**Background**

Makers of shoe uppers and bags sew parts that are already closed into a hollow shape, which cannot lie flat on a machine bed. They need a post-bed roller-feed sewing machine head: single needle, lockstitch (type 301), with the work hanging round a narrow post. The customer supplies table, motor and pedal. The maker is a machine builder with machining, fitting and painting of its own, and regular suppliers of castings, forgings, pressings, mouldings, springs, gears, heat treatment and plating.

**Goals**

- 2,000 heads a year.
- 2,000 stitches a minute, in leather that needs up to 90 N at the needle.
- Stitch length adjustable without tools from 1 to 4.5 mm.
- Plies stay in register while the work is drawn along with up to 25 N.
- Pressure on the work adjustable, at least 35 N.
- Work 8 mm thick can be laid in, lifting by hand or pedal.
- A jammed stitch-forming mechanism must not break the drive, and must come back in time.

**Constraints**

- Sewing surface at least 160 mm over the bed. The post's top 20 mm fits within 80 x 45 mm.
- Room for the work: 220 mm from needle to pillar, and 220 mm between bed and arm.
- Table cut-out 520 x 179 mm, with four cushions and two hinges that need 9.5 mm bores 300 mm apart. At most 140 mm may hang below the table's face.
- Driven by a V-belt of section Z/SPZ. No electric supply on the head.
- Needles of system 134; bobbins 21 x 9 mm with a 6 mm bore.
- At most 55 kg, so that two people can lift it in.
- Indoor workshop with leather dust. Daily oiling is accepted; oil on the work is not.
- Fingers are kept from the needle and from moving thread levers.

**Design reasoning**

**What the stitch asks of the machine**

I size the head for 2,500 stitches a minute and 100 N at the needle, which leaves a margin on both. Needle bar and clamp weigh about 76 g. On a crank of 18 mm with a 50 mm link the peak acceleration is 262² x 0.018 x 1.36 = 1,680 m/s², so inertia gives about 130 N. That exceeds the piercing force and governs the needle drive.

**1. A post built outward from the bobbin**

The 21 mm bobbin sets everything. The bobbin case has a 21.4 mm bore and a 23 mm body. The thread needs 0.7 mm round it, then come the race and the hook's rim, 33.1 mm across. A cap 37.2 mm wide covers that, and the needle plate is 38 mm deep. The needle stands 17 mm from the hook's axis.

I put the hook on a vertical axis. On a horizontal axis it would need a bevel pair at the top of the post, turning at 5,000 rpm beside the feed wheel, where there is no room for a grease case. With the vertical axis the 32:16 bevel pair sits under the bed in a shut nylon case with 15 ml of grease.

**2. Two posts instead of one**

The hook's point must pass 0.1 mm from the needle. One casting would have to hold that through bed, arm and post. I use a feed post and a hook post, each on its own plate, guided by two pins in the bed. The hook post shifts 0.75 mm each way behind the covers, but toward the needle its shut cap meets the needle plate after 0.4 mm.

**3. Moving all plies together**

A plain foot pressing with 35 N would hold the top ply back with about 10 N at a friction of 0.3. So the upper side gets a driven roller and the lower side a toothed wheel, both 26 mm in diameter and both geared 11:22. The needle moves with them: its frame hangs from a pivot 232 mm above the plate and is rocked 96 mm below that pivot, which multiplies the rocking 2.4 times.

**4. Setting and passing on the step**

Two eccentrics, with throws of 4.5 and 3.5 mm, turn on each other. Their sum runs from 1.26 to 7.5 mm. On a 20 mm clutch lever that gives 7.2 to 44 degrees, and at the wheel π x 26 x 44/360 / 2 = 5.0 mm at most and 0.8 mm at least. A button holds the outer eccentric while the operator turns the handwheel to a tick.

A ratchet loses here: one turn of the feed shaft is 41 mm of seam, so steps of 0.1 mm would need some 400 teeth. A roller clutch and an equal backstop have no teeth. Wheel and roller at 30 N each, plus a brake of about 0.33 N m (estimate), load the clutch with 0.72 N m, inertia aside; it is rated 3.15 N m. The inertia at 2,500 steps a minute has yet to be added.

**5. Belts for the fast shafts, gears for the slow ones**

An upright bevel shaft for the main drive would add two fast gear pairs that need grease. I use two 5M toothed belts on 26-tooth pulleys. Stock lengths of 575 and 475 mm place the arm shaft 222.5 mm above the handwheel shaft and the lower shaft 172.5 mm below it. The feed moves in short steps, so four equal mitre pairs carry it to wheel and roller.

The lower belt drives through two ball plungers at 13.5 mm radius. They let go at about 2 x 73 N x 13.5 mm = 2 N m. Their seats are 160 degrees apart, so both match at one angle only. But 160 degrees off, one ball can catch alone and drive out of time: the two pairs of ball and seat must move to unequal radii.

**6. A hollow arm**

Head, beam and pillar are one grey-iron casting with 8 mm walls. A solid beam would add about 11 kg, a fifth of the mass limit. Under 100 N the hollow beam bends about 0.001 mm at the needle, so casting sets the wall, not load.

**7. Pressure and lifting**

A 12 x 3 mm leaf spring inside the arm gives about 40 N on 1.6 mm of work, set by a screw on top. A hand cam and a pedal lever both raise the same guide on the presser bar.

**8. Little oil near the work**

Needle link, take-up lever and feed rods run on greased ball bearings at their driven ends, and the take-up rocker in dry bushes. Felts feed the needle bar and the hook's race.

**How the pieces are made**

- Bed, arm, posts, handwheel: sand-cast iron, then machined. Outside draft is 1 degree on most faces. Heavy bosses need chills and risers, because the thin walls cannot feed them.
- Needle frame, needle plate, hook cap, roller housing, head bracket, take-up lever and rocker, case opener: investment-cast steel, machined at the seats.
- Gears: 14 a head, 28,000 a year, which carries moulds for metal injection moulding. The hubs of mitre and hook gears taper slightly; bores, and the feed pinions' spigots, are ground.
- Hook and bobbin case: turned from nitriding steel, milled, nitrided and polished for the thread.
- Shafts: C45 bar, ground; those in bronze bushes are induction-hardened. The feed shaft is of case-hardening steel instead, for its clutch rollers.
- Face cover and bottom cover: die-cast aluminium. Shaft cap, tension knob, grease case: moulded.
- Flat links and levers, sheet covers and guards: laser-cut, bent where needed.
- Bought: belts, pulleys except the safety coupling's, ball bearings, bushes, roller clutches, plungers, compression springs, felts, screws, needle, bobbin.

**Order of assembly**

1. Press the bed's bushes in, bolt and dowel the arm to the bed, and press in the arm's bushes.
2. Bring the stitch regulator up through the gear case; lay in the belts, then push in the handwheel shaft.
3. Build crank, link, take-up lever and rocker on the bench, swing them in through the head's open end, and push in the arm shaft.
4. Fit lower shaft, hook gear in its case, upright shaft, and feed shaft with clutches.
5. Fit head bracket, upper feed shaft and presser bar. Build both posts aside and set them on their pins.
6. Fit needle frame, leaf spring, jointed shaft and roller.
7. Time the hook; add thread parts, covers and guards; sew a sample.

**Check against the brief**

- 2,000 a year: processes chosen for it; not costed.
- 2,000 stitches a minute: sized for 2,500; to be tested.
- 90 N at the needle: 100 N bends the arm's beam about 0.001 mm, and 130 N puts about 4 N/mm² on the link's 6 x 5 mm shank; the grip of the needle bar's clamp is to be tested.
- Stitch 1 to 4.5 mm: met at the setting, 0.8 to 5.0 mm by geometry; run-on at speed is to be tested.
- Plies in register at 25 N: to be tested on leather.
- Pressure: met by calculation, about 37 N on the bare wheel and more on thicker work; the screw adds about 6 N a turn.
- 8 mm work: met, 9.4 mm between wheel teeth and the roller held up by the hand cam; hand cam and pedal lever fitted.
- Jam: at the hook the coupling slips at about 2 N m, to be tested, but its return in time stays open until the radii differ; missed for needle drive and take-up, which have no coupling. Before release the arm pulley must get one as well, with unequal radii too; its slipping torque has yet to be worked out. The model still lacks this coupling.
- Sewing surface: met, 180 mm for 160. Post top: met, 70 x 38 mm over the screw heads, within 80 x 45.
- Room: met, 247 mm from needle to the bearing plug on the pillar, and 244 mm between post plate and the head's underside, for 220 each.
- Table: met. The 518 x 177 mm bed leaves 1 mm all round, the hinge bores are 9.5 mm and 300 mm apart, and 120 mm of the 140 hangs below. The bed's corners are free underneath for the cushions.
- Belt, needle, bobbin, no electric supply: met, with an SPZ groove, a 2.05 mm socket for the 2.0 mm shank, a 21.4 mm case bore with a 5.9 mm pin, and nothing electric.
- Mass: 47 kg allowed for; to be weighed.
- Oil off the work: to be tested.
- Leather dust: ball bearings in the linkages are shielded or sealed; hook and feed gears are to be tested in it.
- Fingers: guards stand at needle and take-up; to be tested.

Trade-offs I accept:

- The one-way clutches cannot sew backwards.
- The feed's timing shifts by up to 17 degrees either way over the range of stitch lengths, because the direction of their sum turns with the outer eccentric.
- The needle frame has 0.04 mm of play at its guide, which grows to about 0.09 mm at the hook. A rim on the hook therefore keeps the needle off the point. The other way the gap can widen; if stitches are skipped, the guide pin must fit closer.
- Only 1 mm of steel stands between the two bores of the needle crank. This stays open: its fatigue stress must be worked out before release, and the pin made thinner if it is too high.
- The feed gears are greased by hand.

design.py (build123d, millimetres) builds the pieces and their assembly, and ends with product, the parts list, where each made piece names the folder of its shop programs. Its other words: bodies: what moves as one, the first standing still; joins: how the copies of a body hold; joints: a tree, each at 0 in the pose drawn; stops: copies that meet at the end of a range; loops: pins that close a linkage; couples: gears, screws, belts and cables; followers: pushed along until they touch; springs: their two ends; cables: drawn only; order: each copy with the way it comes from, and how far; show: about six seconds of the product at work; stands: false if it is held, hung or bolted down; mounted: what a wall, door or bench holds; part_of: the larger machine; in_place: wound, tied or threaded where it sits; yearly: how many are made in a year; spec: the ratings, loads, sizes and flows of such a product; tools: tool points with their payload; fills: oil, gas, sand, potting or vacuum in a vessel, not drawn; tolerances: datums, sizes and fits that matter, by piece. Part 1 of 7:

FILE: design.py
"""Post-bed roller-feed sewing machine head: single needle, lockstitch, with wheel, roller and needle feed."""

import math

from build123d import *


# Machine coordinates: x from the bed's left end, y from its centre line to the rear, z from its face.
# Outlines are lists of (u, v) or (u, v, corner radius).

# ---- Fits and threads
PLAY = 0.04  # comes off a shaft that runs or slides in its bore
TIGHT = 0.02  # goes onto a shaft that is pressed in
DOWEL_TIGHT, BEARING_TIGHT = 0.008, 0.01  # an m6 pin is so much over its reamed hole, and a ball bearing's ring so tight on its seat
END_PLAY, SHIM = 0.1, 0.5  # along a pivot: beside a machined hub, and the ring beside a lever of sheet
PITCH = {1.6: 0.35, 2: 0.4, 3: 0.5, 4: 0.7, 5: 0.8, 6: 1, 8: 1.25}
CLEAR = {1.6: 1.8, 2: 2.4, 3: 3.4, 4: 4.5, 5: 5.5, 6: 6.6, 8: 9}
HARD_ROOT = 0.5  # the radius in the inside corners of hardened pieces, and the chamfer of a bore that goes up to one
FLAT, FLAT_LENGTH = 0.5, {15: 8, 8: 6}  # the flat under a set screw: its depth, and its length by the shaft

# ---- Castings
DRAFT, POCKET_DRAFT = 1, 2  # degrees outside and inside
ROOT, LUG_ROOT, LUG_EDGE = 3, 2, 1.5  # radii: where walls meet, at the foot of lugs and bosses, and on their edges
EDGE_BREAK = 0.5  # on the machined edges that a hand or the thread meets
SLOPE = math.tan(math.radians(DRAFT))
RIDGE = 0.9  # by so much the arm's draft stands over its sizes at the parting, y = 0
PROUD, STAND_OFF = 1, 3  # a bush stands out of its cast boss, so that hubs run on its end: further, where the hub's place is fixed

# ---- Bed and gear case
BED_HEIGHT = 120  # of its face over the leg's sole
BED_LENGTH, BED_WIDTH, BED_THICK = 518, 177, 10
BED_PARTING, SKIRT_Z, RIB_Z, CASE_Z = -8, -19, -48, -82
CASE_LEFT, CASE_RIGHT = 338, 511.5
CASE_HALF = [(CASE_LEFT, 45, 4), (357, 56, 4), (384, 56, 4), (390, 66, 4), (CASE_RIGHT, 66, 24)]
CASE_ROOM_HALF = [(346, 40, 3), (359, 48.5, 3), (388.5, 48.5, 4), (394.5, 58.5, 3), (CASE_RIGHT - 8, 58.5, 16)]
CASE_SCREWS, CASE_BOSS = [(x, side * y) for x, y in ((345, 28), (438.5, 60), (504.5, 22)) for side in (-1, 1)], 11
GASKET, GASKET_FITTED, BOTTOM_COVER, CASE_SCREW_SEAT, COVER_NOTCH = 1, 0.85, 7, -4.5, (3, 6)  # the notch by its width at floor and mouth
PEGS = [(361, -47), (402, 60), (490, 50)]
LEG_X, LEG_WIDTH, LEG_THICK, LEG_SCREW_Y = 13, 14, 3, 47
HINGE_BORES, HINGE_FACE = [(110, -9.5), (410, -9.5)], (13, 83)  # 9.5 bores for the table's hinge hooks, and their spot faces
ARM_BOLTS, ARM_BOLT_SEAT = [(x, y) for x in (383, 495) for y in (-40.5, 40.5)], -8.5
ARM_DOWELS = [(450, -46), (450, 46)]
NUMBER_PLATE, RIVET_SPAN, RIBS_LEFT, RIB_Y = (238.5, -31.5), 42, 45, 76
BED_BAYS = [(52, 156), (164, 250), (258, CASE_LEFT + 7)]  # between the ribs
POST_OPENINGS, CASE_OPENINGS = [(66, 146.7, 27.5), (174, 211, 26)], [(374, 414, 32), (441, 502, 30)]  # x limits and half width
PLATE_SEAT, BED_POCKET, CASE_SLOT = (196.5, 249, -46, 54), (200, 247, -36, 35), ((401, -54), (417, -54))
LOWER_OIL_HOLES = [(152, 25), (334.5, 45), (432, 45)]  # x, and degrees under the front; oiled with the head tilted back

# ---- Arm casting
HEAD_LEFT, HEAD_WALL, HEAD_RIGHT, HEAD_TOP, HEAD_SILL, HEAD_BOTTOM = 67, 150, 181, 428.5, 260, 252
HEAD_FRONT, HEAD_FACE, HEAD_REAR, HEAD_INSIDE, HEAD_KNEE, CHIN_Y = -46, -44, 55, 47, 314, -28
ARM_FRONT, ARM_REAR, ARM_TOP, ARM_UNDER, ARM_CEILING = -41, 48, 415, 290, 408.5
GROOVE_X, GROOVE_Z, GROOVE_R, GROOVE_DEPTH = (186, 364), 377.5, 6, 2.8
PILLAR_LEFT, PILLAR_RIGHT, PILLAR_FRONT, PILLAR_REAR = 371, 513, -51, 56
FOOT_LEFT, FOOT_RIGHT, FOOT_STEP, FOOT_TOP = 366.5, 516, 169, 174
THROAT_DRAFT, THROAT_RIDGE, THROAT_R = 4, 4.5, 24  # of the pillar's left side, and where the beam runs into it
WALL, ARM_STOCK, PAD_STOCK = 8, 3.5, 2  # the machining stock on large faces and on small ones
BEARING_BOSS_X, CAP_FACE, RETAINER_FACE = 356, 515, 518
BEARING_BOSS_D, BEARING_BOSS_DRAFT = 57, 6  # as cast
FRONT_PORT, SIDE_PORT, PORT_Y, EAR_Y, TOP_PORT = (412, 31), (518.5, 110), -63, -44, (383, 0)
FACE_LEFT, FACE_SEAT, FACE_WALL, FACE_GROOVE, FACE_STEP = 26, 63, 3, 374.5, 338  # the face cover
FACE_SCREWS, FACE_LUG = [(-38, 408), (47, 408), (46, 297)], 10
PILLAR_WINDOW, ARM_WINDOW = (406, 484, 40, 368), (205, 340, 342, 392)  # x and z limits
COVER_LAP, COVER_PAD, COVER_SHEET = 12, 2.5, 1.5
TAKE_UP_SLOT = (116, 121.5, 330)
GUARD_X, GUARD_Z, GUARD_SHEET, GUARD_SCREWS_Y = sum(TAKE_UP_SLOT[:2]) / 2, 427, 3, (4, 16)
RETAINER_CIRCLE, CAP_SCREW_ANGLES = 25, (90, 210, 330)
CAP_FLANGE, CAP_NOSE, CAP_NOSE_D, CAP_WALL, CAP_GAP = 16.5, 50, 38, 2, 0.8  # the shaft cap
OIL_HOLES = [(170, 0), (375, 0)]  # over the arm shaft's bushes
TOP_DISH, CAP_SEAT, RETAINER_SEAT, PORT_SEAT, PORT_Z = (198, -29), 70, 58, 48, 414
SCOOP, ROCK_OILER, ROCK_FELT = (155, 298), (163.5, 311.5), (7, 18)  # in the chin: a dish beside the check spring, and the felt that oils the rock shaft's bush
BRACKET_PAD, SPOT_FACE = (113, 326, 383), 17  # the pad's right end, bottom and top; the spot faces of the pivots in the head
LABEL = (438, 136, 67, 46)

# ---- Main shafts and belts
MAIN_D, SMALL_D = 15, 8
MAIN_SEAT, SMALL_SEAT = 21, 12  # ISO 2795 sintered bushes
MAIN_BUSH, SMALL_BUSH, LONG_BUSH, SHORT_BUSH, COLLAR, CLUTCH_CUP = 25, 12, 16, 8, 8, 22  # lengths
BEARING_D, BEARING_WIDTH, END_BEARING_D, END_BEARING_WIDTH = 35, 11, 32, 10  # ISO 15: 6202 and 6201
ARM_SHAFT, WHEEL_SHAFT = (0, 360), (0, 137.5)
LOWER_SHAFT, FEED_SHAFT, TOP_FEED_SHAFT, ROCK_SHAFT = (0, -35), (0, -64), (34, 360), (-20, 320)
ARM_SHAFT_X, WHEEL_SHAFT_X, LOWER_SHAFT_X = (128, 556), (361, 559), (131, 480)
FEED_SHAFT_X, TOP_FEED_SHAFT_X, ROCK_SHAFT_X = (104, 511), (84, 512), (103.5, 398)
ARM_SHAFT_SEAT, WHEEL_SHAFT_SEAT = CAP_FACE - BEARING_WIDTH - ARM_SHAFT_X[0], RETAINER_FACE - BEARING_WIDTH - WHEEL_SHAFT_X[0]  # of the 6202 bearings
END_SEAT_D, END_SEAT = 12, (8.5, END_BEARING_WIDTH)  # of the 6201 bearing, to its relief and its shoulder
END_BEARING_FLOOR = WHEEL_SHAFT_X[0] + END_BEARING_WIDTH
ARM_BUSHES_X, LOWER_BUSHES_X = (HEAD_WALL, 361), (149.5, 330, 413)  # the last bush also holds the lower shaft endwise
HOOK_HANGER, HUB_ROOM_TOP, CRANK_SEAT = (147.2, 171.2), -20, 32  # the hanger as cast; what is milled free for the hubs
FEED_BUSHES_X, WEB_BUSH_X, BACKSTOP_X = (LOWER_BUSHES_X[0], CASE_LEFT), 374, LOWER_BUSHES_X[2]
BELT_PITCH, BELT_WIDTH, PULLEY_TEETH = 5, 15, 26  # 5M
PULLEY_R = BELT_PITCH * PULLEY_TEETH / (2 * math.pi)
PULLEY_TIP_R, TOOTH_GAP = PULLEY_R - 0.57, (3.2, 2.16)  # ISO 13050, H5M: the gap's width and depth
UPPER_BELT_X, LOWER_BELT_X, PULLEY_HUB = 432, 463, 18
SAFETY_HUB_X, SAFETY_HUB_LENGTH, SAFETY_PULLEY = 438.1, 16, 17
DETENT_R, DETENT_ANGLES, DETENT_SEAT = 13.5, (90, 250), 4  # the coupling slips at about 2 N m
PLUNGER_D, PLUNGER_LENGTH, PLUNGER_BALL = 8, 16, 4.5
PLUNGER_BALL_Z = END_PLAY + DETENT_SEAT / 2 - PLUNGER_BALL / math.sqrt(2)  # in its seat, from the plunger's nose
HANDWHEEL_X, HANDWHEEL_D, DIAL_D = RETAINER_FACE + 1, 88, 70
WHEEL_HUB, BELT_GROOVE, WHEEL_RIM, WHEEL_DISH, WHEEL_END = 12, 22, 43, 41, 64  # along the handwheel
DIAL_TICKS, TICK_SPAN, TICK_WIDTH, TICK_DEPTH = (17, 39, 61, 85, 99, 113, 127, 141), (28.5, 34), 1, 0.3

# ---- Needle and take-up
NEEDLE_X, POST_TOP = 106, 180
CRANK_ANGLE = 290  # past the needle's top dead centre; the handwheel's top turns toward the operator
CRANK_R, CRANK_WEB, CRANK_SOCKET, CRANK_FLANK, LINK_LENGTH = 18, 11, 9.5, 12, 50  # 36 stroke
LINK_X, WEB_X, LEVER_X, CRANK_X, EYE_X = 113, 118.5, 121.9, 127.5, 117.5  # left faces
PIN_BEARING_D, PIN_BEARING_WIDTH, PIN_BEARING_EYE, PIN_SHOULDER = 16, 5, 20, 10  # ISO 15: 688, in the needle link and the take-up lever
PIN_SEAT_D, PIN_FLAT = SMALL_D + 0.006, (1, 6)  # k5; the flat, by depth and length, sets the angle of the crank pin
PIVOT_BUSH, ROCKER_BUSH = (6, 8, 6), (5, 7, 5)  # ISO 3547 wrapped bushes, which run dry: bore, seat and length
ROCKER_PIN_D, ROCKER_PIN_SEAT, ROCKER_PIN_LENGTH = 5, 9, 16  # joins the take-up lever to its rocker
TAKE_UP_R, TAKE_UP_LAG, COUPLER, ROCKER, EYE = 12.5, 30, 43, 32, (61.5, 33.5)
ROCKER_PIVOT, FRAME_PIVOT, FRAME_BOSS_X, ROCKER_BOSS_X = (5, 391.5), (0, 412), 112, 147.5  # the rocker lies in front of the presser's leaf
PIN_WEB, ROCKER_HUB = LEVER_X - SHIM - WEB_X, ROCKER_BOSS_X - CRANK_X - 2 * END_PLAY
FRAME_WEB, FRAME_HUB, FRAME_FOOT, FRAME_WASHER = (-12, -6), (-13.4, 6), (-154, -130), 0.6  # from the needle and the pivot; a wave washer keeps the hub on its boss
FRAME_GUIDE, FRAME_GUIDE_Y, FRAME_GROOVE = (NEEDLE_X + sum(FRAME_WEB) / 2, 302), 54.5, (3.2, 9, 2.5)  # the groove's width, length and floor
FRAME_GUIDE_SEAT, FRAME_GUIDE_SHANK, FRAME_GUIDE_TIP = 8, 44, 6  # lengths
BAR_BELOW, BAR_ABOVE, BAR_NOSE, NOSE_R = 98.5, 62, 9, 3  # the needle bar, from its clamp
CLAMP_EARS, CLAMP_SLIT, CLAMP_SEAT, CLAMP_SCREW = -10.2, 1, 6, (-3, -6.8)  # the bar clamp: its ears' end, and where its screw's head bears
CLAMP_LOWEST = ARM_SHAFT[1] - CRANK_R - LINK_LENGTH - FRAME_PIVOT[1]
BAR_WICK, BAR_WICK_FOOT, BAR_WICK_LEAN = (4, 75), (-6, 353), 5  # oils the needle bar from the head's top
LINK_FELT, LINK_FELT_X = (6, 12), LINK_X + PIN_BEARING_WIDTH / 2 - NEEDLE_X  # soaks up what runs down the bar; the link's small eye dips into it
FRAME_EYE, BAR_EYE, BAR_EYE_Y, BAR_EYE_LEAN = (0, -10, -152), 1, -1.9, 25  # for the thread
OIL_HOLE, PIN_LEAD = 1.5, 0.3  # in the needle link's small eye, and on the pins that eyes go over
NEEDLE_LENGTH, NEEDLE_SHANK, NEEDLE_BLADE, NEEDLE_EYE, NEEDLE_SOCKET = 38.5, 2, 0.9, 33.9, 7  # needle system 134, size 90
SOCKET_D, SIGHT_HOLE = 2.05, 2.5  # the needle's butt stops in the sight hole
SIGHT_HOLE_Z = NEEDLE_SOCKET - BAR_BELOW - math.sqrt(SIGHT_HOLE**2 - NEEDLE_SHANK**2) / 2

# ---- Stitch regulator
ECCENTRICITY, CAM_THROW, CAM_ANGLE, CAM_RANGE = 4.5, 3.5, 111, (-70, 58)  # 3 mm stitch; the ends give 5.0 and 0.8
FEED_LAG = 37  # of the eccentric; as the two throws are unequal, the feed keeps its time within 17 degrees at every length
ECCENTRIC_D, ECCENTRIC_FLANGE, STOP_R = 28, 9.5, 18.5
CAM_D, ROD_BEARING_D, ROD_BEARING_WIDTH, CAM_SHOULDER = 40, 52, 7, (43, 0.6)  # ISO 15: 61808; the shoulder touches the inner ring only
STRAP = (ROD_BEARING_D - 1.5 * TIGHT, 58)  # bore and outside; aluminium wants the tighter seat
CAM_X, ROD_BEARINGS_X, ROD_LEVER_X, ROD_THICK, LEVER_THICK = 385, (390.6, 398.6), 398.2, 6, 10
FEED_ROD_X, NEEDLE_ROD_X = (x + (ROD_BEARING_WIDTH - ROD_THICK) / 2 for x in ROD_BEARINGS_X)
FEED_ROD, NEEDLE_ROD, CLUTCH_ARM, ROCK_ARM, ROCK_THROW = 202.5, 182.8, 20, 30, 4.1
ROCK_HUB, ROCK_WEB = 12, 3
ECCENTRIC_GROOVE, ECCENTRIC_END, CAM_FLANGE, CAM_LENGTH, CAM_KEY = (23.4, 25), 27.2, 5, 21.4, (4.2, 1.6)  # the keyway's width and depth
STOP_SLOT, CAM_NOTCH = (3.1, 2.5), (5, 22.6)  # width and depth; width and the radius of its floor
CAM_WASHER, BUTTON_GROOVE, BUTTON_STEM, BUTTON_HEAD = 1, 0.75, 22, 4  # stem and head stand outside the wall
BUTTON_STROKE, SETTING_TURN = 15, 74  # to the notch's floor at the longest stitch, and the handwheel's turn that sets it
CLUTCH_X, CLUTCH_SEAT_D, CLUTCH_ROLLER = BACKSTOP_X - END_PLAY - CLUTCH_CUP, SMALL_D - 0.004, 1.48  # the clutches run on an h6 seat
CLUTCH_SEAT = CLUTCH_X - FEED_SHAFT_X[0], BACKSTOP_X + CLUTCH_CUP - FEED_SHAFT_X[0]

# ---- Feed brake: it runs dry, and its 0.33 N m keep the feed from running on ahead of its clutch
BRAKE_DRUM_X, BRAKE_DRUM_D, BRAKE_DRUM = CASE_LEFT + SMALL_BUSH + END_PLAY, 20, 20
BRAKE_X, BRAKE_WIDTH, BRAKE_WALL, BRAKE_GAP = 363.5, 12, 4, 8.2  # the gap passes over the shaft
BRAKE_EARS, BRAKE_SCREW_Y, BRAKE_SPRING = (-23.5, -8, 12), -18.5, 10  # the ears' end, bottom and top
BRAKE_TAIL, BRAKE_TAIL_HOLE, BRAKE_PIN_Y = 42, (4.2, 20), 56


# ---- Bevel gears: module, teeth, mate's teeth, face width, profile shift
MITRE, HOOK_WHEEL, HOOK_PINION = (1.25, 16, 16, 4.5, 0), (1.25, 32, 16, 6.5, 0), (1.25, 16, 32, 6.5, 0)
RING_GEAR, FEED_PINION = (0.8, 22, 11, 3, -0.3), (0.8, 11, 22, 3, 0.3)
MITRE_BACK, RING_BACK, PINION_BACK, SHAFT_END = 20, 5.9, 13, 8  # from the cones' apex
PINION_SPIGOT, PINION_SOCKET = 4, 9
UPRIGHT_X, DROP_X, POST_SHAFT_X = 492, 76.5, 96.4

# ---- Posts and hook
PLATE_THICK, PLATE_SINK, PLATE_WASHER, PLATE_HALF, POST_HALF, POST_COVER = 7, 2.5, 1.6, 49, 19, 2
FEED_PLATE_X, HOOK_PLATE_X = (7.5, 106.3), (107.3, 208.5)
FEED_PLATE_SCREWS, HOOK_PLATE_SCREWS = [(27, -35), (86, 38)], [(141, -34), (187, 41)]
FEED_POST_SCREWS, HOOK_POST_SCREWS = [(78, -5), (78, 12)], [(145, -10), (145, 10)]
FEED_PLATE_PINS, HOOK_PLATE_PINS = [(58, -40), (98, -40)], [(118, -40), (184, -40)]  # stand in the bed and guide the plates along x
PLATE_PIN, PLATE_PIN_PROUD, PLATE_PIN_SLOT, PLATE_SHIFT, COVER_SHIFT = (6, 12), 3, 3.5, 2, 0.75  # the shifts: each way, of a post on the bed and of the hook post behind the covers
GREASE_ROOMS, GREASE_END, GREASE_WALL, GREASE_HUB_HOLE = [(-12.2, 15.6), (-4.2, 21.6)], 13.8, 1.6, 25.6  # from the gears' apex: each room's left end and radius
GREASE_EARS, GREASE_SCREWS, GREASE_PORT, GREASE_PORT_D = (-15.2, 25, 2.5), [(-10, -21.3), (-10, 21.3)], (3, -17), 6  # the ears' left end, reach and thickness
POST_COVER_SCREWS = [(101, 139.5), (101, 105.5), (93, 32.5), (122.5, 105.5), (123, 14.5)]
FEED_POST_DOWEL, HOOK_POST_DOWEL, OIL_SLOT = (87, 16.5), (123.5, 27.5), (118.5, 60)
FEED_POST_TOP, HOOK_POST_TOP, CAP_BOTTOM, CAP_SEAM = 156, 139, 120, 112.5
NEEDLE_PLATE_X, NEEDLE_PLATE_SCREWS = 91, [(-10, 165), (10, 165)]  # screws
PLATE_SLOTS = [(-3.9, -1, -9.5, 9.5, 1.05), (-3, 0.8, -3.4, 3.4, 1.05)]  # for the feed wheel and the needle
PLATE_WALL, PLATE_CORNER, PLATE_KNEE, CASE_STOP = 2, 2, -11, (2.1, -3.8)  # the stops of the bobbin case by their inner face and underside
WHEEL_D, WHEEL_Z, WHEEL_SEAT_X = 26, 167.5, 98.6  # the teeth stand 0.5 over the plate
WHEEL_FACES = [POST_SHAFT_X + RING_BACK - WHEEL_SEAT_X + thick for thick in (0, 2.5)]  # from its seat
WHEEL_TEETH, WHEEL_GAP, WHEEL_SINK, WHEEL_SLOT = 60, 1.1, 4.9, (1, 0.6)
HEAD_RECESS, ROLLER_SINK, ROLLER_DISH = 8.2, -3.1, -1  # for the heads of the pivots in feed wheel and roller
HOOK_R, HOOK_GAP, HOOK_POINT_Z, LOOP_ANGLE = 16.45, 0.1, 170, 22
NEEDLE_GUARD_R = HOOK_R + HOOK_GAP  # the guard touches the blade, and so keeps it off the point
HOOK_X = NEEDLE_X + NEEDLE_BLADE / 2 + NEEDLE_GUARD_R
THREAD_D, THREAD_GAP = 0.4, 0.7  # the least gap on the loop's way round the bobbin case
CASE_R, CASE_BORE_R, CASE_PIN_R, CASE_FLOOR, CASE_UNDER = 11.5, 10.7, 2.95, -6.5, -8  # the bobbin case
CASE_COLLAR, CASE_BRIM, CASE_TOP = (12.4, 0.8), (14, 4.3), 5.5  # by radius and underside
CASE_TAB, TAB_RAMP, OPENER_NOTCH = (13.2, 7.2, 3), 1.5, (1.7, 3.5)  # the tab's radius, top and width; the notch's face and floor
RIB_PLAY, RIB_GAP, RIB_NOTCH, RIB_NOTCH_D = 0.05, (12.95, 137, 185, 3), (12.05, 130), 1  # the gap by radius, angles and width; the notch at its end holds the loop's inner leg
THREAD_SLIT, SLIT_WIDTH, SLIT_SLANT = (-1.6, 2), 0.6, 45  # where the slit ends, in x and z
BOBBIN_LEAF, BOBBIN_LEAF_HIGH, BOBBIN_LEAF_SET = 0.3, 3.2, 12  # the bobbin thread's tension spring
LEAF_ANGLES, LEAF_SCREWS, LEAF_Z, LEAF_TONGUE, LEAF_FORK = (250, 316), (290, 308), 2.6, (280, 2.5), 1  # the tongue by its root's angle and its width
LATCH_HALF, LATCH_REACH, LATCH_SLIT, LATCH_PIN_HOLE, LATCH_BORE, CASE_OIL_HOLE = 1.25, 6.5, 1.1, 1.2, (2.1, -4.3), 1
LATCH_Z, HOOK_WALL_R = CASE_TOP - LATCH_HALF, CASE_R + THREAD_GAP
HOOK_RACE, HOOK_FLOOR, HOOK_UNDER, HOOK_CAM = (13, -3.3), -10, -14, (14, -24)  # the race's radius and floor; the opener cam's diameter and top
HOOK_NECK, HOOK_THROAT, HOOK_SHANK, RIM_RELIEF = 19, 60, 60, (19, -120, -16, 6)  # throat and shank in degrees before and behind the point; the relief as its cutter's arc
RAMP_TURN, RAMP_SLANT, RAMP_LENGTH, RAMP_WIDTH, RAMP_FLOOR = 22, 35, 14, 2, 10  # the slot under the point
GIB_THICK, GIB_SCREWS, GIB_R, GIB_SINK, GIB_TAIL = 1.5, (75, 150, 225), 14.4, 3.6, (236, 266)  # the sink takes an ISO 2009 head
HOOK_FELT, RACE_WICK, RACE_WICK_D, OIL_DUCT_Z = (8, 5), (13.7, 190), 1.5, -12  # the wick by radius and angle
OPENER_X, OPENER_THROW, OPENER_LEAD, OPENER_FORK, OPENER_STEM = 144.5, 1.7, 65, (1, 6), (-1.5, -7.5)  # it is wide open 35 degrees past the needle's top
OPENER_TIP, OPENER_FINGER = (-8.3, 0), (2, 4.5, 6)  # the finger's width, and its underside and top over the hook's point
CAP_HINGE, CAP_HALF, CAP_SKIN, CAP_TAPER, CAP_LUG, CAP_LUG_Y = (156.5, 116), 18.6, 1.4, 2.5, 3.7, (-5.4, -2)  # the hook cap
CAP_SEAT_HALF, HINGE_SEAT_X = CAP_HALF - CAP_SKIN - 0.3, 152  # the post's top centres the cap; from there on the side of its hinge lug is milled
POST_STOCK, POST_NECK, HOOK_SPIGOT, KEY_SOCKET = 2.5, 18, 20, (51, 8)  # the stock on the castings and their spigots
POST_NECK_END, POST_BORE_TOP, WHEEL_RECESS_X = FEED_SHAFT[1] + MITRE_BACK + END_PLAY, 163, 101.8
POST_BORE, POST_PASSAGE, PINION_ROOM, PINION_STOP = 14, 13, 11, WHEEL_Z - PINION_BACK - END_PLAY  # the pinion's bush passes freely up to its seat, and is pressed to the stop
FEED_POCKET, HOOK_POCKET, POCKET_Z = (87, 100.5), (113, 126.5), (42, 99)
POST_BORE_STEPS = [(POST_BORE, POST_NECK_END, POCKET_Z[1]), (POST_PASSAGE, POCKET_Z[1], PINION_STOP - SMALL_BUSH),
                   (SMALL_SEAT, PINION_STOP - SMALL_BUSH, PINION_STOP), (PINION_ROOM, PINION_STOP, POST_BORE_TOP)]
PLATE_SEAT_X, PLATE_SEAT_HALF, PLATE_SEAT_TOP = NEEDLE_PLATE_X + PLATE_WALL, 16.5, 171.5  # the needle plate's legs stand clear of it

# ---- Presser and roller
PRESSER_Y, PRESSER_Z, PRESSER_LIFT = 20, (226, 398), 9.5  # the bar's foot and the leaf spring's seat
SWATCH = 1.6  # the roller stands on the work
GUIDE_Z, GUIDE_HIGH, GUIDE_EDGE, LIFTER_PIVOT, LIFTER_OVER = 318, 14, 0.9, (61.3, 311.4), 98
LIFTER_LUG = (NEEDLE_X + 3, NEEDLE_X + 15)
BRACKET_SCREWS, BRACKET_DOWELS, BRACKET_DOWEL = [(77, 334), (104, 375)], [(90, 333), (104, 366.5)], (4, 12)
PEDAL_PIVOT, PEDAL_EYE, PEDAL_NOSE = (250, 316), (450, 316), (NEEDLE_X, GUIDE_Z + GUIDE_HIGH / 2)  # the lever that the table's pedal pulls
PEDAL_Y, PEDAL_ROD_Y, PEDAL_ROD, PEDAL_ROD_D, PEDAL_ROD_FLAT = (65, 70), 71.5, 365, 6, (7, -9)
LEAF_X, LEAF_SEAT_X, REGULATOR_X, REGULATOR_LENGTH, REGULATOR_SLOT = (100, 385), NEEDLE_X - 3.5, 289, 25, (1.5, 2)
LEAF_SECTION, LEAF_KNEE, LEAF_DROP, LEAF_SET = (12, 3), 15, 3, 8  # its bend, from the screw; its fall from the heel's line to the bar; the degrees that it is bent further
ROLLER_EDGE_X, ROLLER_TILT, SPINDLE_LEAN, SPINDLE_OFFSET = 104.5, 12, 12, 14
LOWER_BALL, UPPER_BALL, BALL_D = 43, 41.2, 7  # ball joints, from their gears' apex
TUBE_LENGTH, TUBE_FLOOR, JOINT_ROD, DRIVE_PIN, CROSS_PIN = 62, 18, 40, 37, 9.8
SWING_PIVOT, SWING, SWING_STOP_R, HOLDER_Y, HOLDER_NOTCH = (103, 219.5), 30, 8, (13, 27), 228.5
SWING_THICK, HOLDER_SIDE = 5.5, 111.5
SWING_BACK = HOLDER_Y[1] + SWING_THICK
SWING_DETENT, SWING_BOSS = (16, 93.5), (15, 8)  # radius and angle from the pivot; the plunger's boss by diameter and height
HOUSING_SCREWS = [(85.5, SWING_PIVOT[1]), (91.5, SWING_PIVOT[1])]
HOUSING_D, HOUSING_TOP = 22, 30
FINGER_SHEET = 2
FINGER_GUARD, FINGER_SCREW = (HOLDER_SIDE + FINGER_SHEET / 2, -9.5 - FINGER_SHEET / 2), (PRESSER_Y, 205)  # the guard's corner in plan, and its screw
GEAR_ROOM = (20, -13)  # in the roller's housing: diameter and floor
CUP_D, CUP_RIM, PIN_SLOT, BALL_NECK = 10, 3, 2.05, (1.6, 6)  # the joints' cups; the neck's radius and length

# ---- Thread path
TENSION_Y, TENSION_SEAT = -50, -48  # the tension plate's face and back
TENSIONER, PRETENSIONER, CHECK_UNIT = (146, 342.5), (171.5, 367.5), (141.5, 312.5)
TENSION_SCREW, TENSION_PINS = (136, 376), [(150, 357), (178, 343), (160.5, 355.5), (158.5, 338)]
THREAD_REGULATOR, WIRE_GUIDE, LOWER_GUIDE, GUIDE_ROD = (93, 317.5), (119, 326), (124, 281), (202, 399)
GUIDE_ROD_RISE, GUIDE_ROD_EYES, LOWER_GUIDE_EYE = 19, (20, 32, 44), (-13, 6, 5.5)
REGULATOR_SHEET, REGULATOR_EYE = 1.5, (17.5, 12.75, 7)
GUIDE_ROD_PATH, WIRE_GUIDE_PATH = [(0, 0, -8), (0, 0, 11), (51, 0, 11)], [(0, 0, -7), (0, 0, 10), (-29.5, 0, 10)]
GUIDE_ROD_WIRE, WIRE_GUIDE_WIRE = (5, 7.5), (2.5, 4)  # diameter and bend radius
SPARE_SEAT, SPARE_SEAT_D, SPARE_HOLE = (170.5, 331), 8, (-1.5, 2)  # for a second tensioner; the hole in the scoop, for its thread guide
SPARE_PIN_HOLES = [(177.5, 359), (170.5, 353.5), (162.5, 335)]
TENSION_DISC, PRETENSION_DISC, DISC_SHEET, DISC_HIGH = (22, 5.2), (15, 3.2), 0.6, 1.5  # outside and hole
DISC_Z, KNOB_Z, NUT_Z = 4.5, 8.5, 10.5  # thread plane, knob and pretension nut, over the tension plate
TENSION_STUD, PRETENSION_STUD = (5, 8, 13, 24), (3, 6, 7, 18)  # thread, collar across flats, where the nut's thread starts and ends
NUT_SEAT, NUT_D, NUT_SHANK, NUT_THREAD = 9, 9, 7, 6  # the nut in the knob
NUT_BRIM = 13
STUD_FOOT, STUD_SLIT, STUD_RELIEF = 9, 1.4, 1.5
CHECK_WIRE, CHECK_COIL_R, CHECK_COILS, CHECK_PITCH, CHECK_RISE = 0.6, 3.1, 5, 0.7, 20  # the arm's rise in degrees
CHECK_TAIL, CHECK_ARM, CHECK_BEND, CHECK_WINDOW, CHECK_FREE = 6, 18, 1.2, (8, 5.3), 27
CUP_DEPTH, CUP_HIGH, CHECK_STUD, CHECK_SLOT = 9, 12, 24, (1, 1.5)
CUP_BORE, CHECK_SHOULDER = 8, 5.2  # the stud's shoulder shuts the coils in

# ---- Tension release: the presser guide lifts a bell crank, whose nose pushes a pin through the stud
RELEASE_PIVOT, RELEASE_STOP, RELEASE_THICK, RELEASE_BORE = (-3, 329), (26, 332), 3, (2.1, 8.5)
RELEASE_NOSE_Y, RELEASE_FINGER_Y, RELEASE_FINGER_Z, RELEASE_DISC = -30, 38, 337, 0.8

# ---- Set screws: thread, place along the hub and angle about it
LONG_GRUB = 8  # in thick hubs; the others are as long as they are thick
PULLEY_SCREW, COLLAR_SCREW, WHEEL_SCREWS = (6, 4, 0), (4, COLLAR / 2, 0), [(6, 7, turn) for turn in (0, 270)]
CRANK_SCREW, CRANK_PIN_SCREW, ECCENTRIC_SCREW, SAFETY_HUB_SCREW = (6, 16, 180), (5, 5, 90), (6, -ECCENTRIC_FLANGE / 2, 180), (6, SAFETY_HUB_LENGTH / 2, 0)
HOOK_GEAR_SCREW, HOOK_PINION_SCREW, HOOK_SCREW, MITRE_SCREW = (6, 19, 0), (4, 29, 0), (4, -19.5, 0), (4, 16, 0)
ROCK_LEVER_SCREW, ROCK_CRANK_SCREW, NEEDLE_SCREW = (4, ROCK_HUB / 2, 90), (4, 7.5, 0), (3, 2.8 - BAR_BELOW, 0)
GUIDE_SCREW, HOLDER_SCREW = (4, GUIDE_HIGH / 2, 180), (4, 8, 0)

# ---------------------------------------------------------------- Features

ADD, CUT, KEEP = Mode.ADD, Mode.SUBTRACT, Mode.INTERSECT
X, Y, Z = Vector(1, 0, 0), Vector(0, 1, 0), Vector(0, 0, 1)
HERE, FLIP = Location(), Rot(180, 0, 0)


def along(point, way, turn=0, side=None):
    """A place whose z runs along way; its x points to side, then turns about way."""
    way = Vector(way).normalized()
    side = Vector(side) if side is not None else Z if abs(way.X) > 0.9 else X
    return Location(Plane(Vector(point), side - way * side.dot(way), way)) * Rot(0, 0, turn)


def polar(radius, angle, centre=(0, 0)):
    return centre[0] + radius * math.cos(math.radians(angle)), centre[1] + radius * math.sin(math.radians(angle))


def both_sides(half):
    """A plan outline from its rear half."""
    return [(p[0], -p[1], *p[2:]) for p in half] + half[::-1]


def oblong(u0, u1, v0, v1, radius=0):
    return [(u0, v0, radius), (u1, v0, radius), (u1, v1, radius), (u0, v1, radius)]


def outline(points):
    with BuildSketch() as sketch:
        Polygon(*[p[:2] for p in points], align=None)
        for u, v, radius in [p for p in points if len(p) > 2 and p[2]]:
            fillet(sketch.vertices().sort_by_distance((u, v, 0))[0], radius)
    return sketch.sketch


def disc(centre, d):
    with BuildSketch() as sketch, Locations(centre):
        Circle(d / 2)
    return sketch.sketch


def slot(a, b, width):
    with BuildSketch() as sketch:
        SlotCenterPoint(((a[0] + b[0]) / 2, (a[1] + b[1]) / 2), b, width)
    return sketch.sketch


def arc_slot(radius, start, end, width, centre=(0, 0)):
    with BuildSketch() as sketch:
        with BuildLine(mode=Mode.PRIVATE) as path:
            CenterArc(centre, radius, start, end - start)
        SlotArc(path.edges()[0], width)
    return sketch.sketch


def sector(radius, start, end):
    return [(0, 0)] + [polar(radius, start + (end - start) * k / 6) for k in range(7)]


def round_nose(u0, u1, half):
    """Square at u0, half round at u1."""
    with BuildSketch() as sketch:
        with BuildLine():
            Polyline((u1 - half, half), (u0, half), (u0, -half), (u1 - half, -half))
            ThreePointArc((u1 - half, -half), (u1, 0), (u1 - half, half))
        make_face()
    return sketch.sketch


def bent(points, thick):
    """The section of a bent strip, from its middle line and the middle radius of each bend."""
    ways = [(Vector(b[:2]) - Vector(a[:2])).normalized() for a, b in zip(points, points[1:])]
    faces = {1: [], -1: []}
    for p, a, b in zip(points, [ways[0], *ways], [*ways, ways[-1]]):
        mitre = Z.cross(a + b) / (1 + a.dot(b))
        for side, face in faces.items():
            corner = Vector(p[:2]) + mitre * (side * thick / 2)
            face.append((corner.X, corner.Y, p[2] - math.copysign(thick / 2, side * a.cross(b).Z) if len(p) > 2 else 0))
    return faces[-1] + faces[1][::-1]


def plane(axis, at):
    """Sketch planes: across x (y, z), across y (x, z), across z (x, y)."""
    return {"x": Plane.YZ.offset(at), "y": Plane.XZ.offset(-at), "z": Plane.XY.offset(at)}[axis]


def pad(axis, shape, start, end, mode=ADD, at=HERE, draft=0):
    """Extrudes an outline or a sketch along an axis; with a draft in degrees it narrows from start to end."""
    sketch, base = outline(shape) if isinstance(shape, list) else shape, plane(axis, start)
    onward = {"x": X, "y": Y, "z": Z}[axis] * math.copysign(1, end - start)
    solid = extrude(base * sketch, abs(end - start), dir=onward, mode=Mode.PRIVATE)
    if draft:
        solid = solid.solid().draft([face for face in solid.faces() if abs(face.normal_at().dot(onward)) < 0.5], Plane(base.origin, z_dir=onward), draft)
    add(at * solid, mode=mode)


def parted(axis, shape, start, end, mode=ADD, parting=0, draft=DRAFT):
    """Extrudes an outline both ways from a parting plane, with draft."""
    with BuildPart() as both:
        pad(axis, shape, parting, start, draft=draft)
        pad(axis, shape, parting, end, draft=draft)
    add(both.part, mode=mode)


def lug(axis, shape, start, end, mode=ADD, at=HERE, draft=0, edge=LUG_EDGE):
    """A pad with rounded ends."""
    with BuildPart() as piece:
        pad(axis, shape, start, end, draft=draft)
        one_end, *_, other_end = piece.edges().group_by(Axis(plane(axis, 0).location))
        fillet(one_end + other_end, edge)
    add(at * piece.part, mode=mode)


def blend(radius=LUG_ROOT, pick=lambda edge: True):
    """Rounds the edges that the last feature left; pick chooses among them by their bounding boxes."""
    fillet([edge for edge in edges(Select.NEW) if pick(edge.bounding_box())], radius)


def blend_halves(radius=LUG_ROOT, pick=lambda edge: True):
    """Blends across the ridge at the parting, y = 0: each half by itself."""
    seam = Compound([edge for edge in edges(Select.NEW) if pick(edge.bounding_box())])
    near = seam.bounding_box()
    halves = [solid().split(Plane.XZ, keep) for keep in (Keep.TOP, Keep.BOTTOM)]
    front_half, rear_half = (half.fillet(radius, [e for e in half.edges() if near.min.X - 1 < (e @ 0.5).X < near.max.X + 1 and seam.distance_to(e @ 0.5) < 0.01]) for half in halves)
    add(front_half.fuse(rear_half), mode=Mode.REPLACE)


def break_edges(pick=lambda edge: True):
    """Chamfers the edges that the last cut left; pick chooses among them by their bounding boxes."""
    chamfer([edge for edge in edges(Select.NEW) if pick(edge.bounding_box())], EDGE_BREAK)


def break_mouth(d, at):
    """Countersinks a bore in a face at about z = 0."""
    r = d / 2 + EDGE_BREAK
    turned([(0, 1), (r + 1, 1), (r - 1, -1), (0, -1)], CUT, at)


def seat_rim(axis, at):
    """The outer edges of the machined seat that lies across an axis at that place."""
    seat = plane(axis, at)
    level = faces().filter_by(seat).filter_by_position(Axis(seat.location), -0.01, 0.01)
    return level.sort_by(SortBy.AREA)[-1].outer_wire().edges()


def block(x0, x1, y0, y1, z0, z1, mode=ADD, at=HERE):
    with Locations(at * Pos(x0, y0, z0)):
        Box(x1 - x0, y1 - y0, z1 - z0, align=Align.MIN, mode=mode)


def boss(axis, centres, d, start, end, mode=ADD, at=HERE):
    """Cylinders along an axis, at one centre or a list of them."""
    middle = plane(axis, (start + end) / 2).location
    with Locations(*[at * middle * Pos(*c) for c in (centres if isinstance(centres, list) else [centres])]):
        Cylinder(d / 2, abs(end - start), mode=mode)


def bore(axis, centres, d, start, end, at=HERE):
    boss(axis, centres, d, start, end, CUT, at)


def turned(profile, mode=ADD, at=HERE):
    """Revolves an outline of (radius, z) about z."""
    add(at * revolve(Plane.XZ * outline(profile), Axis.Z, mode=Mode.PRIVATE), mode=mode)


def ring(inside, outside, start, end, edge=0, at=HERE):
    """A plain ring or, with no inside, a bar, with chamfered outer edges."""
    r0, r1 = inside / 2, outside / 2
    skin = [(r1 - edge, start), (r1, start + edge), (r1, end - edge), (r1 - edge, end)] if edge else [(r1, start), (r1, end)]
    turned([(r0, start), *skin, (r0, end)], at=at)


def journal(d, length, at=HERE, lead=PIN_LEAD):
    """A pin that stands on a face at z = 0, with a round root and a lead-in."""
    r, foot = d / 2, d / 2 + HARD_ROOT + 0.1
    turned([(0, -1), (foot, -1), (foot, 0), (r, 0, HARD_ROOT), (r, length - lead), (r - lead, length), (0, length)], at=at)


def countersink(d, at):
    """Chamfers the mouth of a bore in a face at z = 0, to clear a journal's root."""
    turned([(0, 0), (d / 2 + HARD_ROOT, 0), (d / 2, -HARD_ROOT), (0, -HARD_ROOT)], CUT, at)


def bearing_pin(d, length, at=HERE, stock=0):
    """The k5 seat of a ball bearing's inner ring, standing on a shoulder at z = 0."""
    r, lead = d / 2 + stock, PIN_LEAD + stock
    turned([(0, 0), (r, 0), (r, length - lead), (r - lead, length), (0, length)], at=at)


def ball_seat(at):
    """The seat of a plunger's ball, in a face at z = 0."""
    turned([(0, 0), (DETENT_SEAT / 2, 0), (0, -DETENT_SEAT / 2)], CUT, at)


def cast_boss(at, d, high, mode=ADD):
    """A boss that stands on a wall at z = 0, with a round foot."""
    turned([(0, -1), (d / 2 + ROOT + 0.5, -1), (d / 2 + ROOT + 0.5, 0), (d / 2, 0, min(ROOT, high - 0.5)), (d / 2, high), (0, high)], mode, at)


def side_hole(d, z, turn, reach=45, at=HERE):
    """A radial hole from the z axis outward, for a set screw."""
    bore("x", (0, z), d, 0, reach, at * Rot(0, 0, turn))


def driver_slot(top, width, depth):
    block(-10, 10, -width / 2, width / 2, top - depth, top, CUT)


def hexagon(flats):
    return [polar(flats / math.sqrt(3), 60 * k) for k in range(6)]


def bevel_gear(module, teeth, mate, face, shift, bore_d, back, neck=0):
    """Straight bevel teeth, 20 degrees, apex at the origin, hub toward +z, a gap on +x. back: the hub's outline; neck: the radius at its root."""
    cone, distance = math.atan2(teeth, mate), module * math.hypot(teeth, mate) / 2
    toe, tip, root = 1 - face / distance, module * (1 + shift), -module * (1.25 - shift)
    virtual, pressure = module * teeth / 2 / math.cos(cone), math.radians(20)

    def heel(height, across=0):
        return Vector(distance * math.sin(cone) + height * math.cos(cone), across, distance * math.cos(cone) - height * math.sin(cone))

    def flank(height, side):
        roll = math.acos(min(1, virtual * math.cos(pressure) / (virtual + height)))
        gap = module * (math.pi / 2 - 2 * shift * math.tan(pressure) + 0.05)  # with backlash
        half = gap / 2 / virtual + math.tan(roll) - roll - math.tan(pressure) + pressure
        return heel((virtual + height) * math.cos(half) - virtual, side * (virtual + height) * math.sin(half))

    def gap_section(size):
        left, right = ([flank(h, side) * size for h in (root, (root + tip) / 2 + 0.2, tip + 0.4)] for side in (1, -1))
        return Wire([Edge.make_three_point_arc(*left), Edge.make_line(left[2], right[2]), Edge.make_three_point_arc(*right[::-1]), Edge.make_line(right[0], left[0])])

    rim = [(p.X, p.Z) for p in (heel(root - 0.3) * toe, heel(tip) * toe, heel(tip), heel(root - 0.3))]
    turned([(bore_d / 2, rim[0][1]), *rim, (back[0][0], rim[3][1], neck), *back, (bore_d / 2, back[-1][1])])
    gap = Solid.make_loft([gap_section(toe - 0.03), gap_section(1.01)], True)
    with PolarLocations(0, teeth):
        add(gap, mode=CUT)


def window_screws(window):
    x0, x1, z0, z1 = window
    rows = 3 if z1 - z0 > 200 else 2
    return [(x, z0 + (z1 - z0) * k / (rows - 1)) for x in (x0 - COVER_LAP / 2, x1 + COVER_LAP / 2) for k in range(rows)]


# ---------------------------------------------------------------- The linkages as they stand, in (y, z)


def throw(centre, radius, angle):
    """A crank pin, angle degrees past its top."""
    return polar(radius, angle + 90, centre)


def knee(a, to_a, b, to_b, side):
    """The joint of two links that start at a and b; side 1 is left of the way from a to b."""
    span = math.dist(a, b)
    opening = math.degrees(math.acos((to_a**2 + span**2 - to_b**2) / (2 * to_a * span)))
    return polar(to_a, heading(a, b) + side * opening, a)


def heading(a, b):
    return math.degrees(math.atan2(b[1] - a[1], b[0] - a[0]))


def link_at(x, a, b):
    """The place of a link whose left face is at x, with its origin on a and its own x toward b."""
    return along((x, *a), X, heading(a, b) - 90)


NEEDLE_PIN = throw(ARM_SHAFT, CRANK_R, CRANK_ANGLE)
TAKE_UP_PIN = throw(ARM_SHAFT, TAKE_UP_R, CRANK_ANGLE - TAKE_UP_LAG)
ROCKER_PIN = knee(TAKE_UP_PIN, COUPLER, ROCKER_PIVOT, ROCKER, 1)

ECCENTRIC_ANGLE = CRANK_ANGLE - 270 - FEED_LAG  # the feed runs while the needle is down
ECCENTRIC_CENTRE = throw(WHEEL_SHAFT, ECCENTRICITY, ECCENTRIC_ANGLE)
CAM_CENTRE = throw(ECCENTRIC_CENTRE, CAM_THROW, ECCENTRIC_ANGLE + CAM_ANGLE)
CLUTCH_PIN = knee(FEED_SHAFT, CLUTCH_ARM, CAM_CENTRE, FEED_ROD, -1)
ROCK_LEVER_PIN = knee(ROCK_SHAFT, ROCK_ARM, CAM_CENTRE, NEEDLE_ROD, 1)
ROCK_PIN = polar(ROCK_THROW, heading(ROCK_SHAFT, ROCK_LEVER_PIN) - 90, ROCK_SHAFT)
FEED_STEP = round(2 * math.degrees(math.asin(math.dist(WHEEL_SHAFT, CAM_CENTRE) / CLUTCH_ARM)), 1)
BUTTON = (CAM_X + 2.5, ECCENTRIC_CENTRE[1])

FRAME_TILT = heading(FRAME_PIVOT, ROCK_PIN) + math.degrees(math.acos(ROCK_SHAFT[0] / math.dist(FRAME_PIVOT, ROCK_PIN)))
_down, _aside = polar(math.dist(FRAME_PIVOT, NEEDLE_PIN), heading(FRAME_PIVOT, NEEDLE_PIN) + 90 - FRAME_TILT)
CLAMP_DROP = _down + math.sqrt(LINK_LENGTH**2 - _aside**2)
CLAMP_PIN = polar(CLAMP_DROP, FRAME_TILT - 90, FRAME_PIVOT)
AT_FRAME = Pos(NEEDLE_X, *FRAME_PIVOT) * Rot(FRAME_TILT, 0, 0)
AT_CLAMP = AT_FRAME * Pos(0, 0, -CLAMP_DROP)
AT_BAR_EYE = Pos(0, BAR_EYE_Y, -BAR_BELOW) * Rot(BAR_EYE_LEAN, 0, 0)
PIN_SPAN, FORK_Z = math.dist(TAKE_UP_PIN, NEEDLE_PIN), ROCK_SHAFT[1] - ROCK_THROW - FRAME_PIVOT[1]
NOTCH_ANGLE = -90 - ECCENTRIC_ANGLE - CAM_ANGLE
PIN_FLAT_ANGLE = heading(ARM_SHAFT, TAKE_UP_PIN) + CRANK_PIN_SCREW[2] - heading(TAKE_UP_PIN, NEEDLE_PIN)
AT_BAR_WICK = Pos(NEEDLE_X, *BAR_WICK_FOOT) * Rot(BAR_WICK_LEAN, 0, 0)

AT_LEAF = along((LEAF_X[1], PRESSER_Y, PRESSER_Z[1]), (LEAF_DROP, 0, LEAF_X[1] - LEAF_SEAT_X)) * Pos(REGULATOR_X - LEAF_X[1], 0)

HOOK_ANGLE = 180 - 2 * (CRANK_ANGLE - 180 - LOOP_ANGLE)  # its point meets the needle after 1.7 of rise
AT_HOOK = Pos(HOOK_X, 0, HOOK_POINT_Z) * Rot(0, 0, HOOK_ANGLE)
OPENER_CAM = polar(OPENER_THROW, HOOK_ANGLE - OPENER_LEAD, (HOOK_X, 0))
AT_OPENER = Pos(OPENER_X, 0, HOOK_POST_TOP) * Rot(0, 0, heading(OPENER_CAM, (OPENER_X, 0)))
AT_SLIT = Pos(THREAD_SLIT[0], 0, THREAD_SLIT[1]) * Rot(0, -SLIT_SLANT, 0)

LIFTER_ANGLE = math.degrees(math.asin(SWATCH / PRESSER_LIFT))

ROLLER_AXIS, _roller_up = X.rotate(Axis.Y, -ROLLER_TILT), Z.rotate(Axis.Y, -ROLLER_TILT)
ROLLER_CENTRE = Vector(ROLLER_EDGE_X, 0, WHEEL_Z + WHEEL_D / 2 + SWATCH) + _roller_up * (WHEEL_D / 2)
SPINDLE_WAY = _roller_up.rotate(Axis((0, 0, 0), ROLLER_AXIS), -SPINDLE_LEAN)
ROLLER_APEX = ROLLER_CENTRE - ROLLER_AXIS * SPINDLE_OFFSET
LOWER_JOINT = ROLLER_APEX + SPINDLE_WAY * LOWER_BALL
DROP_APEX = Vector(DROP_X, *TOP_FEED_SHAFT)
DROP_WAY = Vector(0, LOWER_JOINT.Y - DROP_APEX.Y, LOWER_JOINT.Z - DROP_APEX.Z).normalized()
UPPER_JOINT = DROP_APEX + DROP_WAY * UPPER_BALL
JOINT_SPAN, JOINT_WAY = (UPPER_JOINT - LOWER_JOINT).length, (UPPER_JOINT - LOWER_JOINT).normalized()
JOINT_PIN_WAY = JOINT_WAY.cross(SPINDLE_WAY).normalized()
AT_SPINDLE, AT_DROP = along(ROLLER_APEX, SPINDLE_WAY, side=JOINT_PIN_WAY), along(DROP_APEX, DROP_WAY, side=JOINT_PIN_WAY)
AT_HOUSING = along(ROLLER_CENTRE, SPINDLE_WAY, side=ROLLER_AXIS)
TUBE_SLOT = round(JOINT_SPAN - DRIVE_PIN) - 20, round(JOINT_SPAN - DRIVE_PIN) + 3

UPRIGHT_FOOT, UPRIGHT_HEAD = Vector(UPRIGHT_X, *FEED_SHAFT), Vector(UPRIGHT_X, *TOP_FEED_SHAFT)
UPRIGHT_SPAN, UPRIGHT_WAY = (UPRIGHT_HEAD - UPRIGHT_FOOT).length, (UPRIGHT_HEAD - UPRIGHT_FOOT).normalized()
AT_UPRIGHT_FOOT, AT_UPRIGHT_HEAD = along(UPRIGHT_FOOT, UPRIGHT_WAY), along(UPRIGHT_HEAD, -UPRIGHT_WAY)
POST_APEX, WHEEL_APEX, HOOK_APEX = Vector(POST_SHAFT_X, *FEED_SHAFT), Vector(POST_SHAFT_X, 0, WHEEL_Z), Vector(HOOK_X, *LOWER_SHAFT)

CHIN_SLOPE = (CHIN_Y - HEAD_FACE) / (HEAD_KNEE - HEAD_BOTTOM)
CHIN_WAY = Vector(0, -1, -CHIN_SLOPE).normalized()
AT_LOWER_GUIDE, AT_SCOOP, AT_ROCK_OILER = (along((x, HEAD_FACE + (HEAD_KNEE - z) * CHIN_SLOPE, z), CHIN_WAY) for x, z in (LOWER_GUIDE, SCOOP, ROCK_OILER))
CAP_SCREWS = [throw(ARM_SHAFT, RETAINER_CIRCLE, angle) for angle in CAP_SCREW_ANGLES]
RETAINER_SCREWS = [throw(WHEEL_SHAFT, RETAINER_CIRCLE, angle) for angle in CAP_SCREW_ANGLES]
LOWER_OIL_WAYS = [along((x, *LOWER_SHAFT), -Y.rotate(Axis.X, dip)) for x, dip in LOWER_OIL_HOLES]
AT_POST_OIL_WAY = along((HOOK_X, 0, HOOK_POST_TOP - 14), X)
SWING_STOP = polar(SWING_STOP_R, -SWING / 2, SWING_PIVOT)
SWING_SEATS = [polar(SWING_DETENT[0], SWING_DETENT[1] - turn, SWING_PIVOT) for turn in (0, SWING)]
AT_NUMBER_PLATE = along((NUMBER_PLATE[0], -RIB_Y - (NUMBER_PLATE[1] - RIB_Z) * SLOPE, NUMBER_PLATE[1]), (0, -1, -SLOPE))
RIVETS = [AT_NUMBER_PLATE * Pos(side * RIVET_SPAN / 2, 0) for side in (-1, 1)]


# ---------------------------------------------------------------- Castings and covers


def roof(front_y, rear_y, top, radius):
    """The top of a section of the arm, from rear to front; it falls both ways from the parting."""
    return [(rear_y, top + RIDGE - rear_y * SLOPE, radius), (0, top + RIDGE), (front_y, top + RIDGE + front_y * SLOPE, radius)]


def cover_outline(window, lap=COVER_LAP):
    x0, x1, z0, z1 = window
    return oblong(x0 - lap, x1 + lap, z0 - lap, z1 + lap, 8)


def cover_seat(window, wall):
    """The raised rim of a window in the back."""
    pad("y", cover_outline(window), wall + COVER_PAD + ARM_STOCK, wall - 1, draft=-POCKET_DRAFT)
    blend()


def head_shape():
    sill, chin, right, shoulder, top = HEAD_SILL - RIDGE, HEAD_BOTTOM - RIDGE, HEAD_RIGHT + RIDGE, ARM_TOP + 1.5, HEAD_TOP + RIDGE
    with BuildPart() as head:
        pad("x", [(CHIN_Y + 12 * CHIN_SLOPE, HEAD_BOTTOM - 12), (39, HEAD_BOTTOM - 12), (HEAD_REAR, 300, 10), (HEAD_REAR, 440), (HEAD_FRONT, 440),
                  (HEAD_FRONT, 380.5, 6), (-42.5, 376, 3), (-42.5, 373.5, 3), (HEAD_FRONT, 368, 6),  # the groove
                  (HEAD_FRONT, HEAD_KNEE + (HEAD_FACE - HEAD_FRONT) / CHIN_SLOPE, 10)], HEAD_LEFT - ARM_STOCK, 190)
        parted("y", [(50, 230), (139, 230), (right, 314, 12), (right, shoulder, 7), (164.5, shoulder, 3), (159.5, top, 7), (50, top)], -60, 60, KEEP)
        blend_halves(5, lambda edge: edge.max.X > 100 and edge.max.Z > HEAD_BOTTOM and min(abs(edge.min.Y), abs(edge.max.Y)) > 20)
        parted("y", [(50, sill), (127, sill, 2), (128.5, chin, 2), (190, chin), (190, 440), (50, 440)], -60, 60, KEEP)
        lug("y", [(50, 300, 4), (131, 300, 4), (131, 343, 4), (120, 343, 1), (120, 375, 4), (95.5, 375, 4), (95.5, 335, 1), (50, 335, 4)], -55, HEAD_FACE, CUT, edge=ROOT)  # set back for the thread
        pad("y", [(87.5, 250), (108, 276, 2), (125, 276, 2), (130, 250)], -15, -40, CUT, draft=-POCKET_DRAFT)  # notch before the needle frame
        with Locations(AT_SCOOP * Pos(0, 0, 9.5) * Rot(0, -90, 0)):
            Sphere(13, mode=CUT)
        for centre, d in ((TENSION_SCREW, 11), (PRETENSIONER, 8), (TENSIONER, 14), (CHECK_UNIT, 12)):  # the tension plate stands on these
            pad("y", disc(centre, d), TENSION_SEAT - PAD_STOCK, -36, draft=-4)
            blend()
        y, z = LIFTER_PIVOT
        pad("y", oblong(LIFTER_LUG[0] - PAD_STOCK, LIFTER_LUG[1], z - 6, z + 6, 1), y + 6, 50, draft=-POCKET_DRAFT)  # the lifter's lug
        blend()
    return head.part
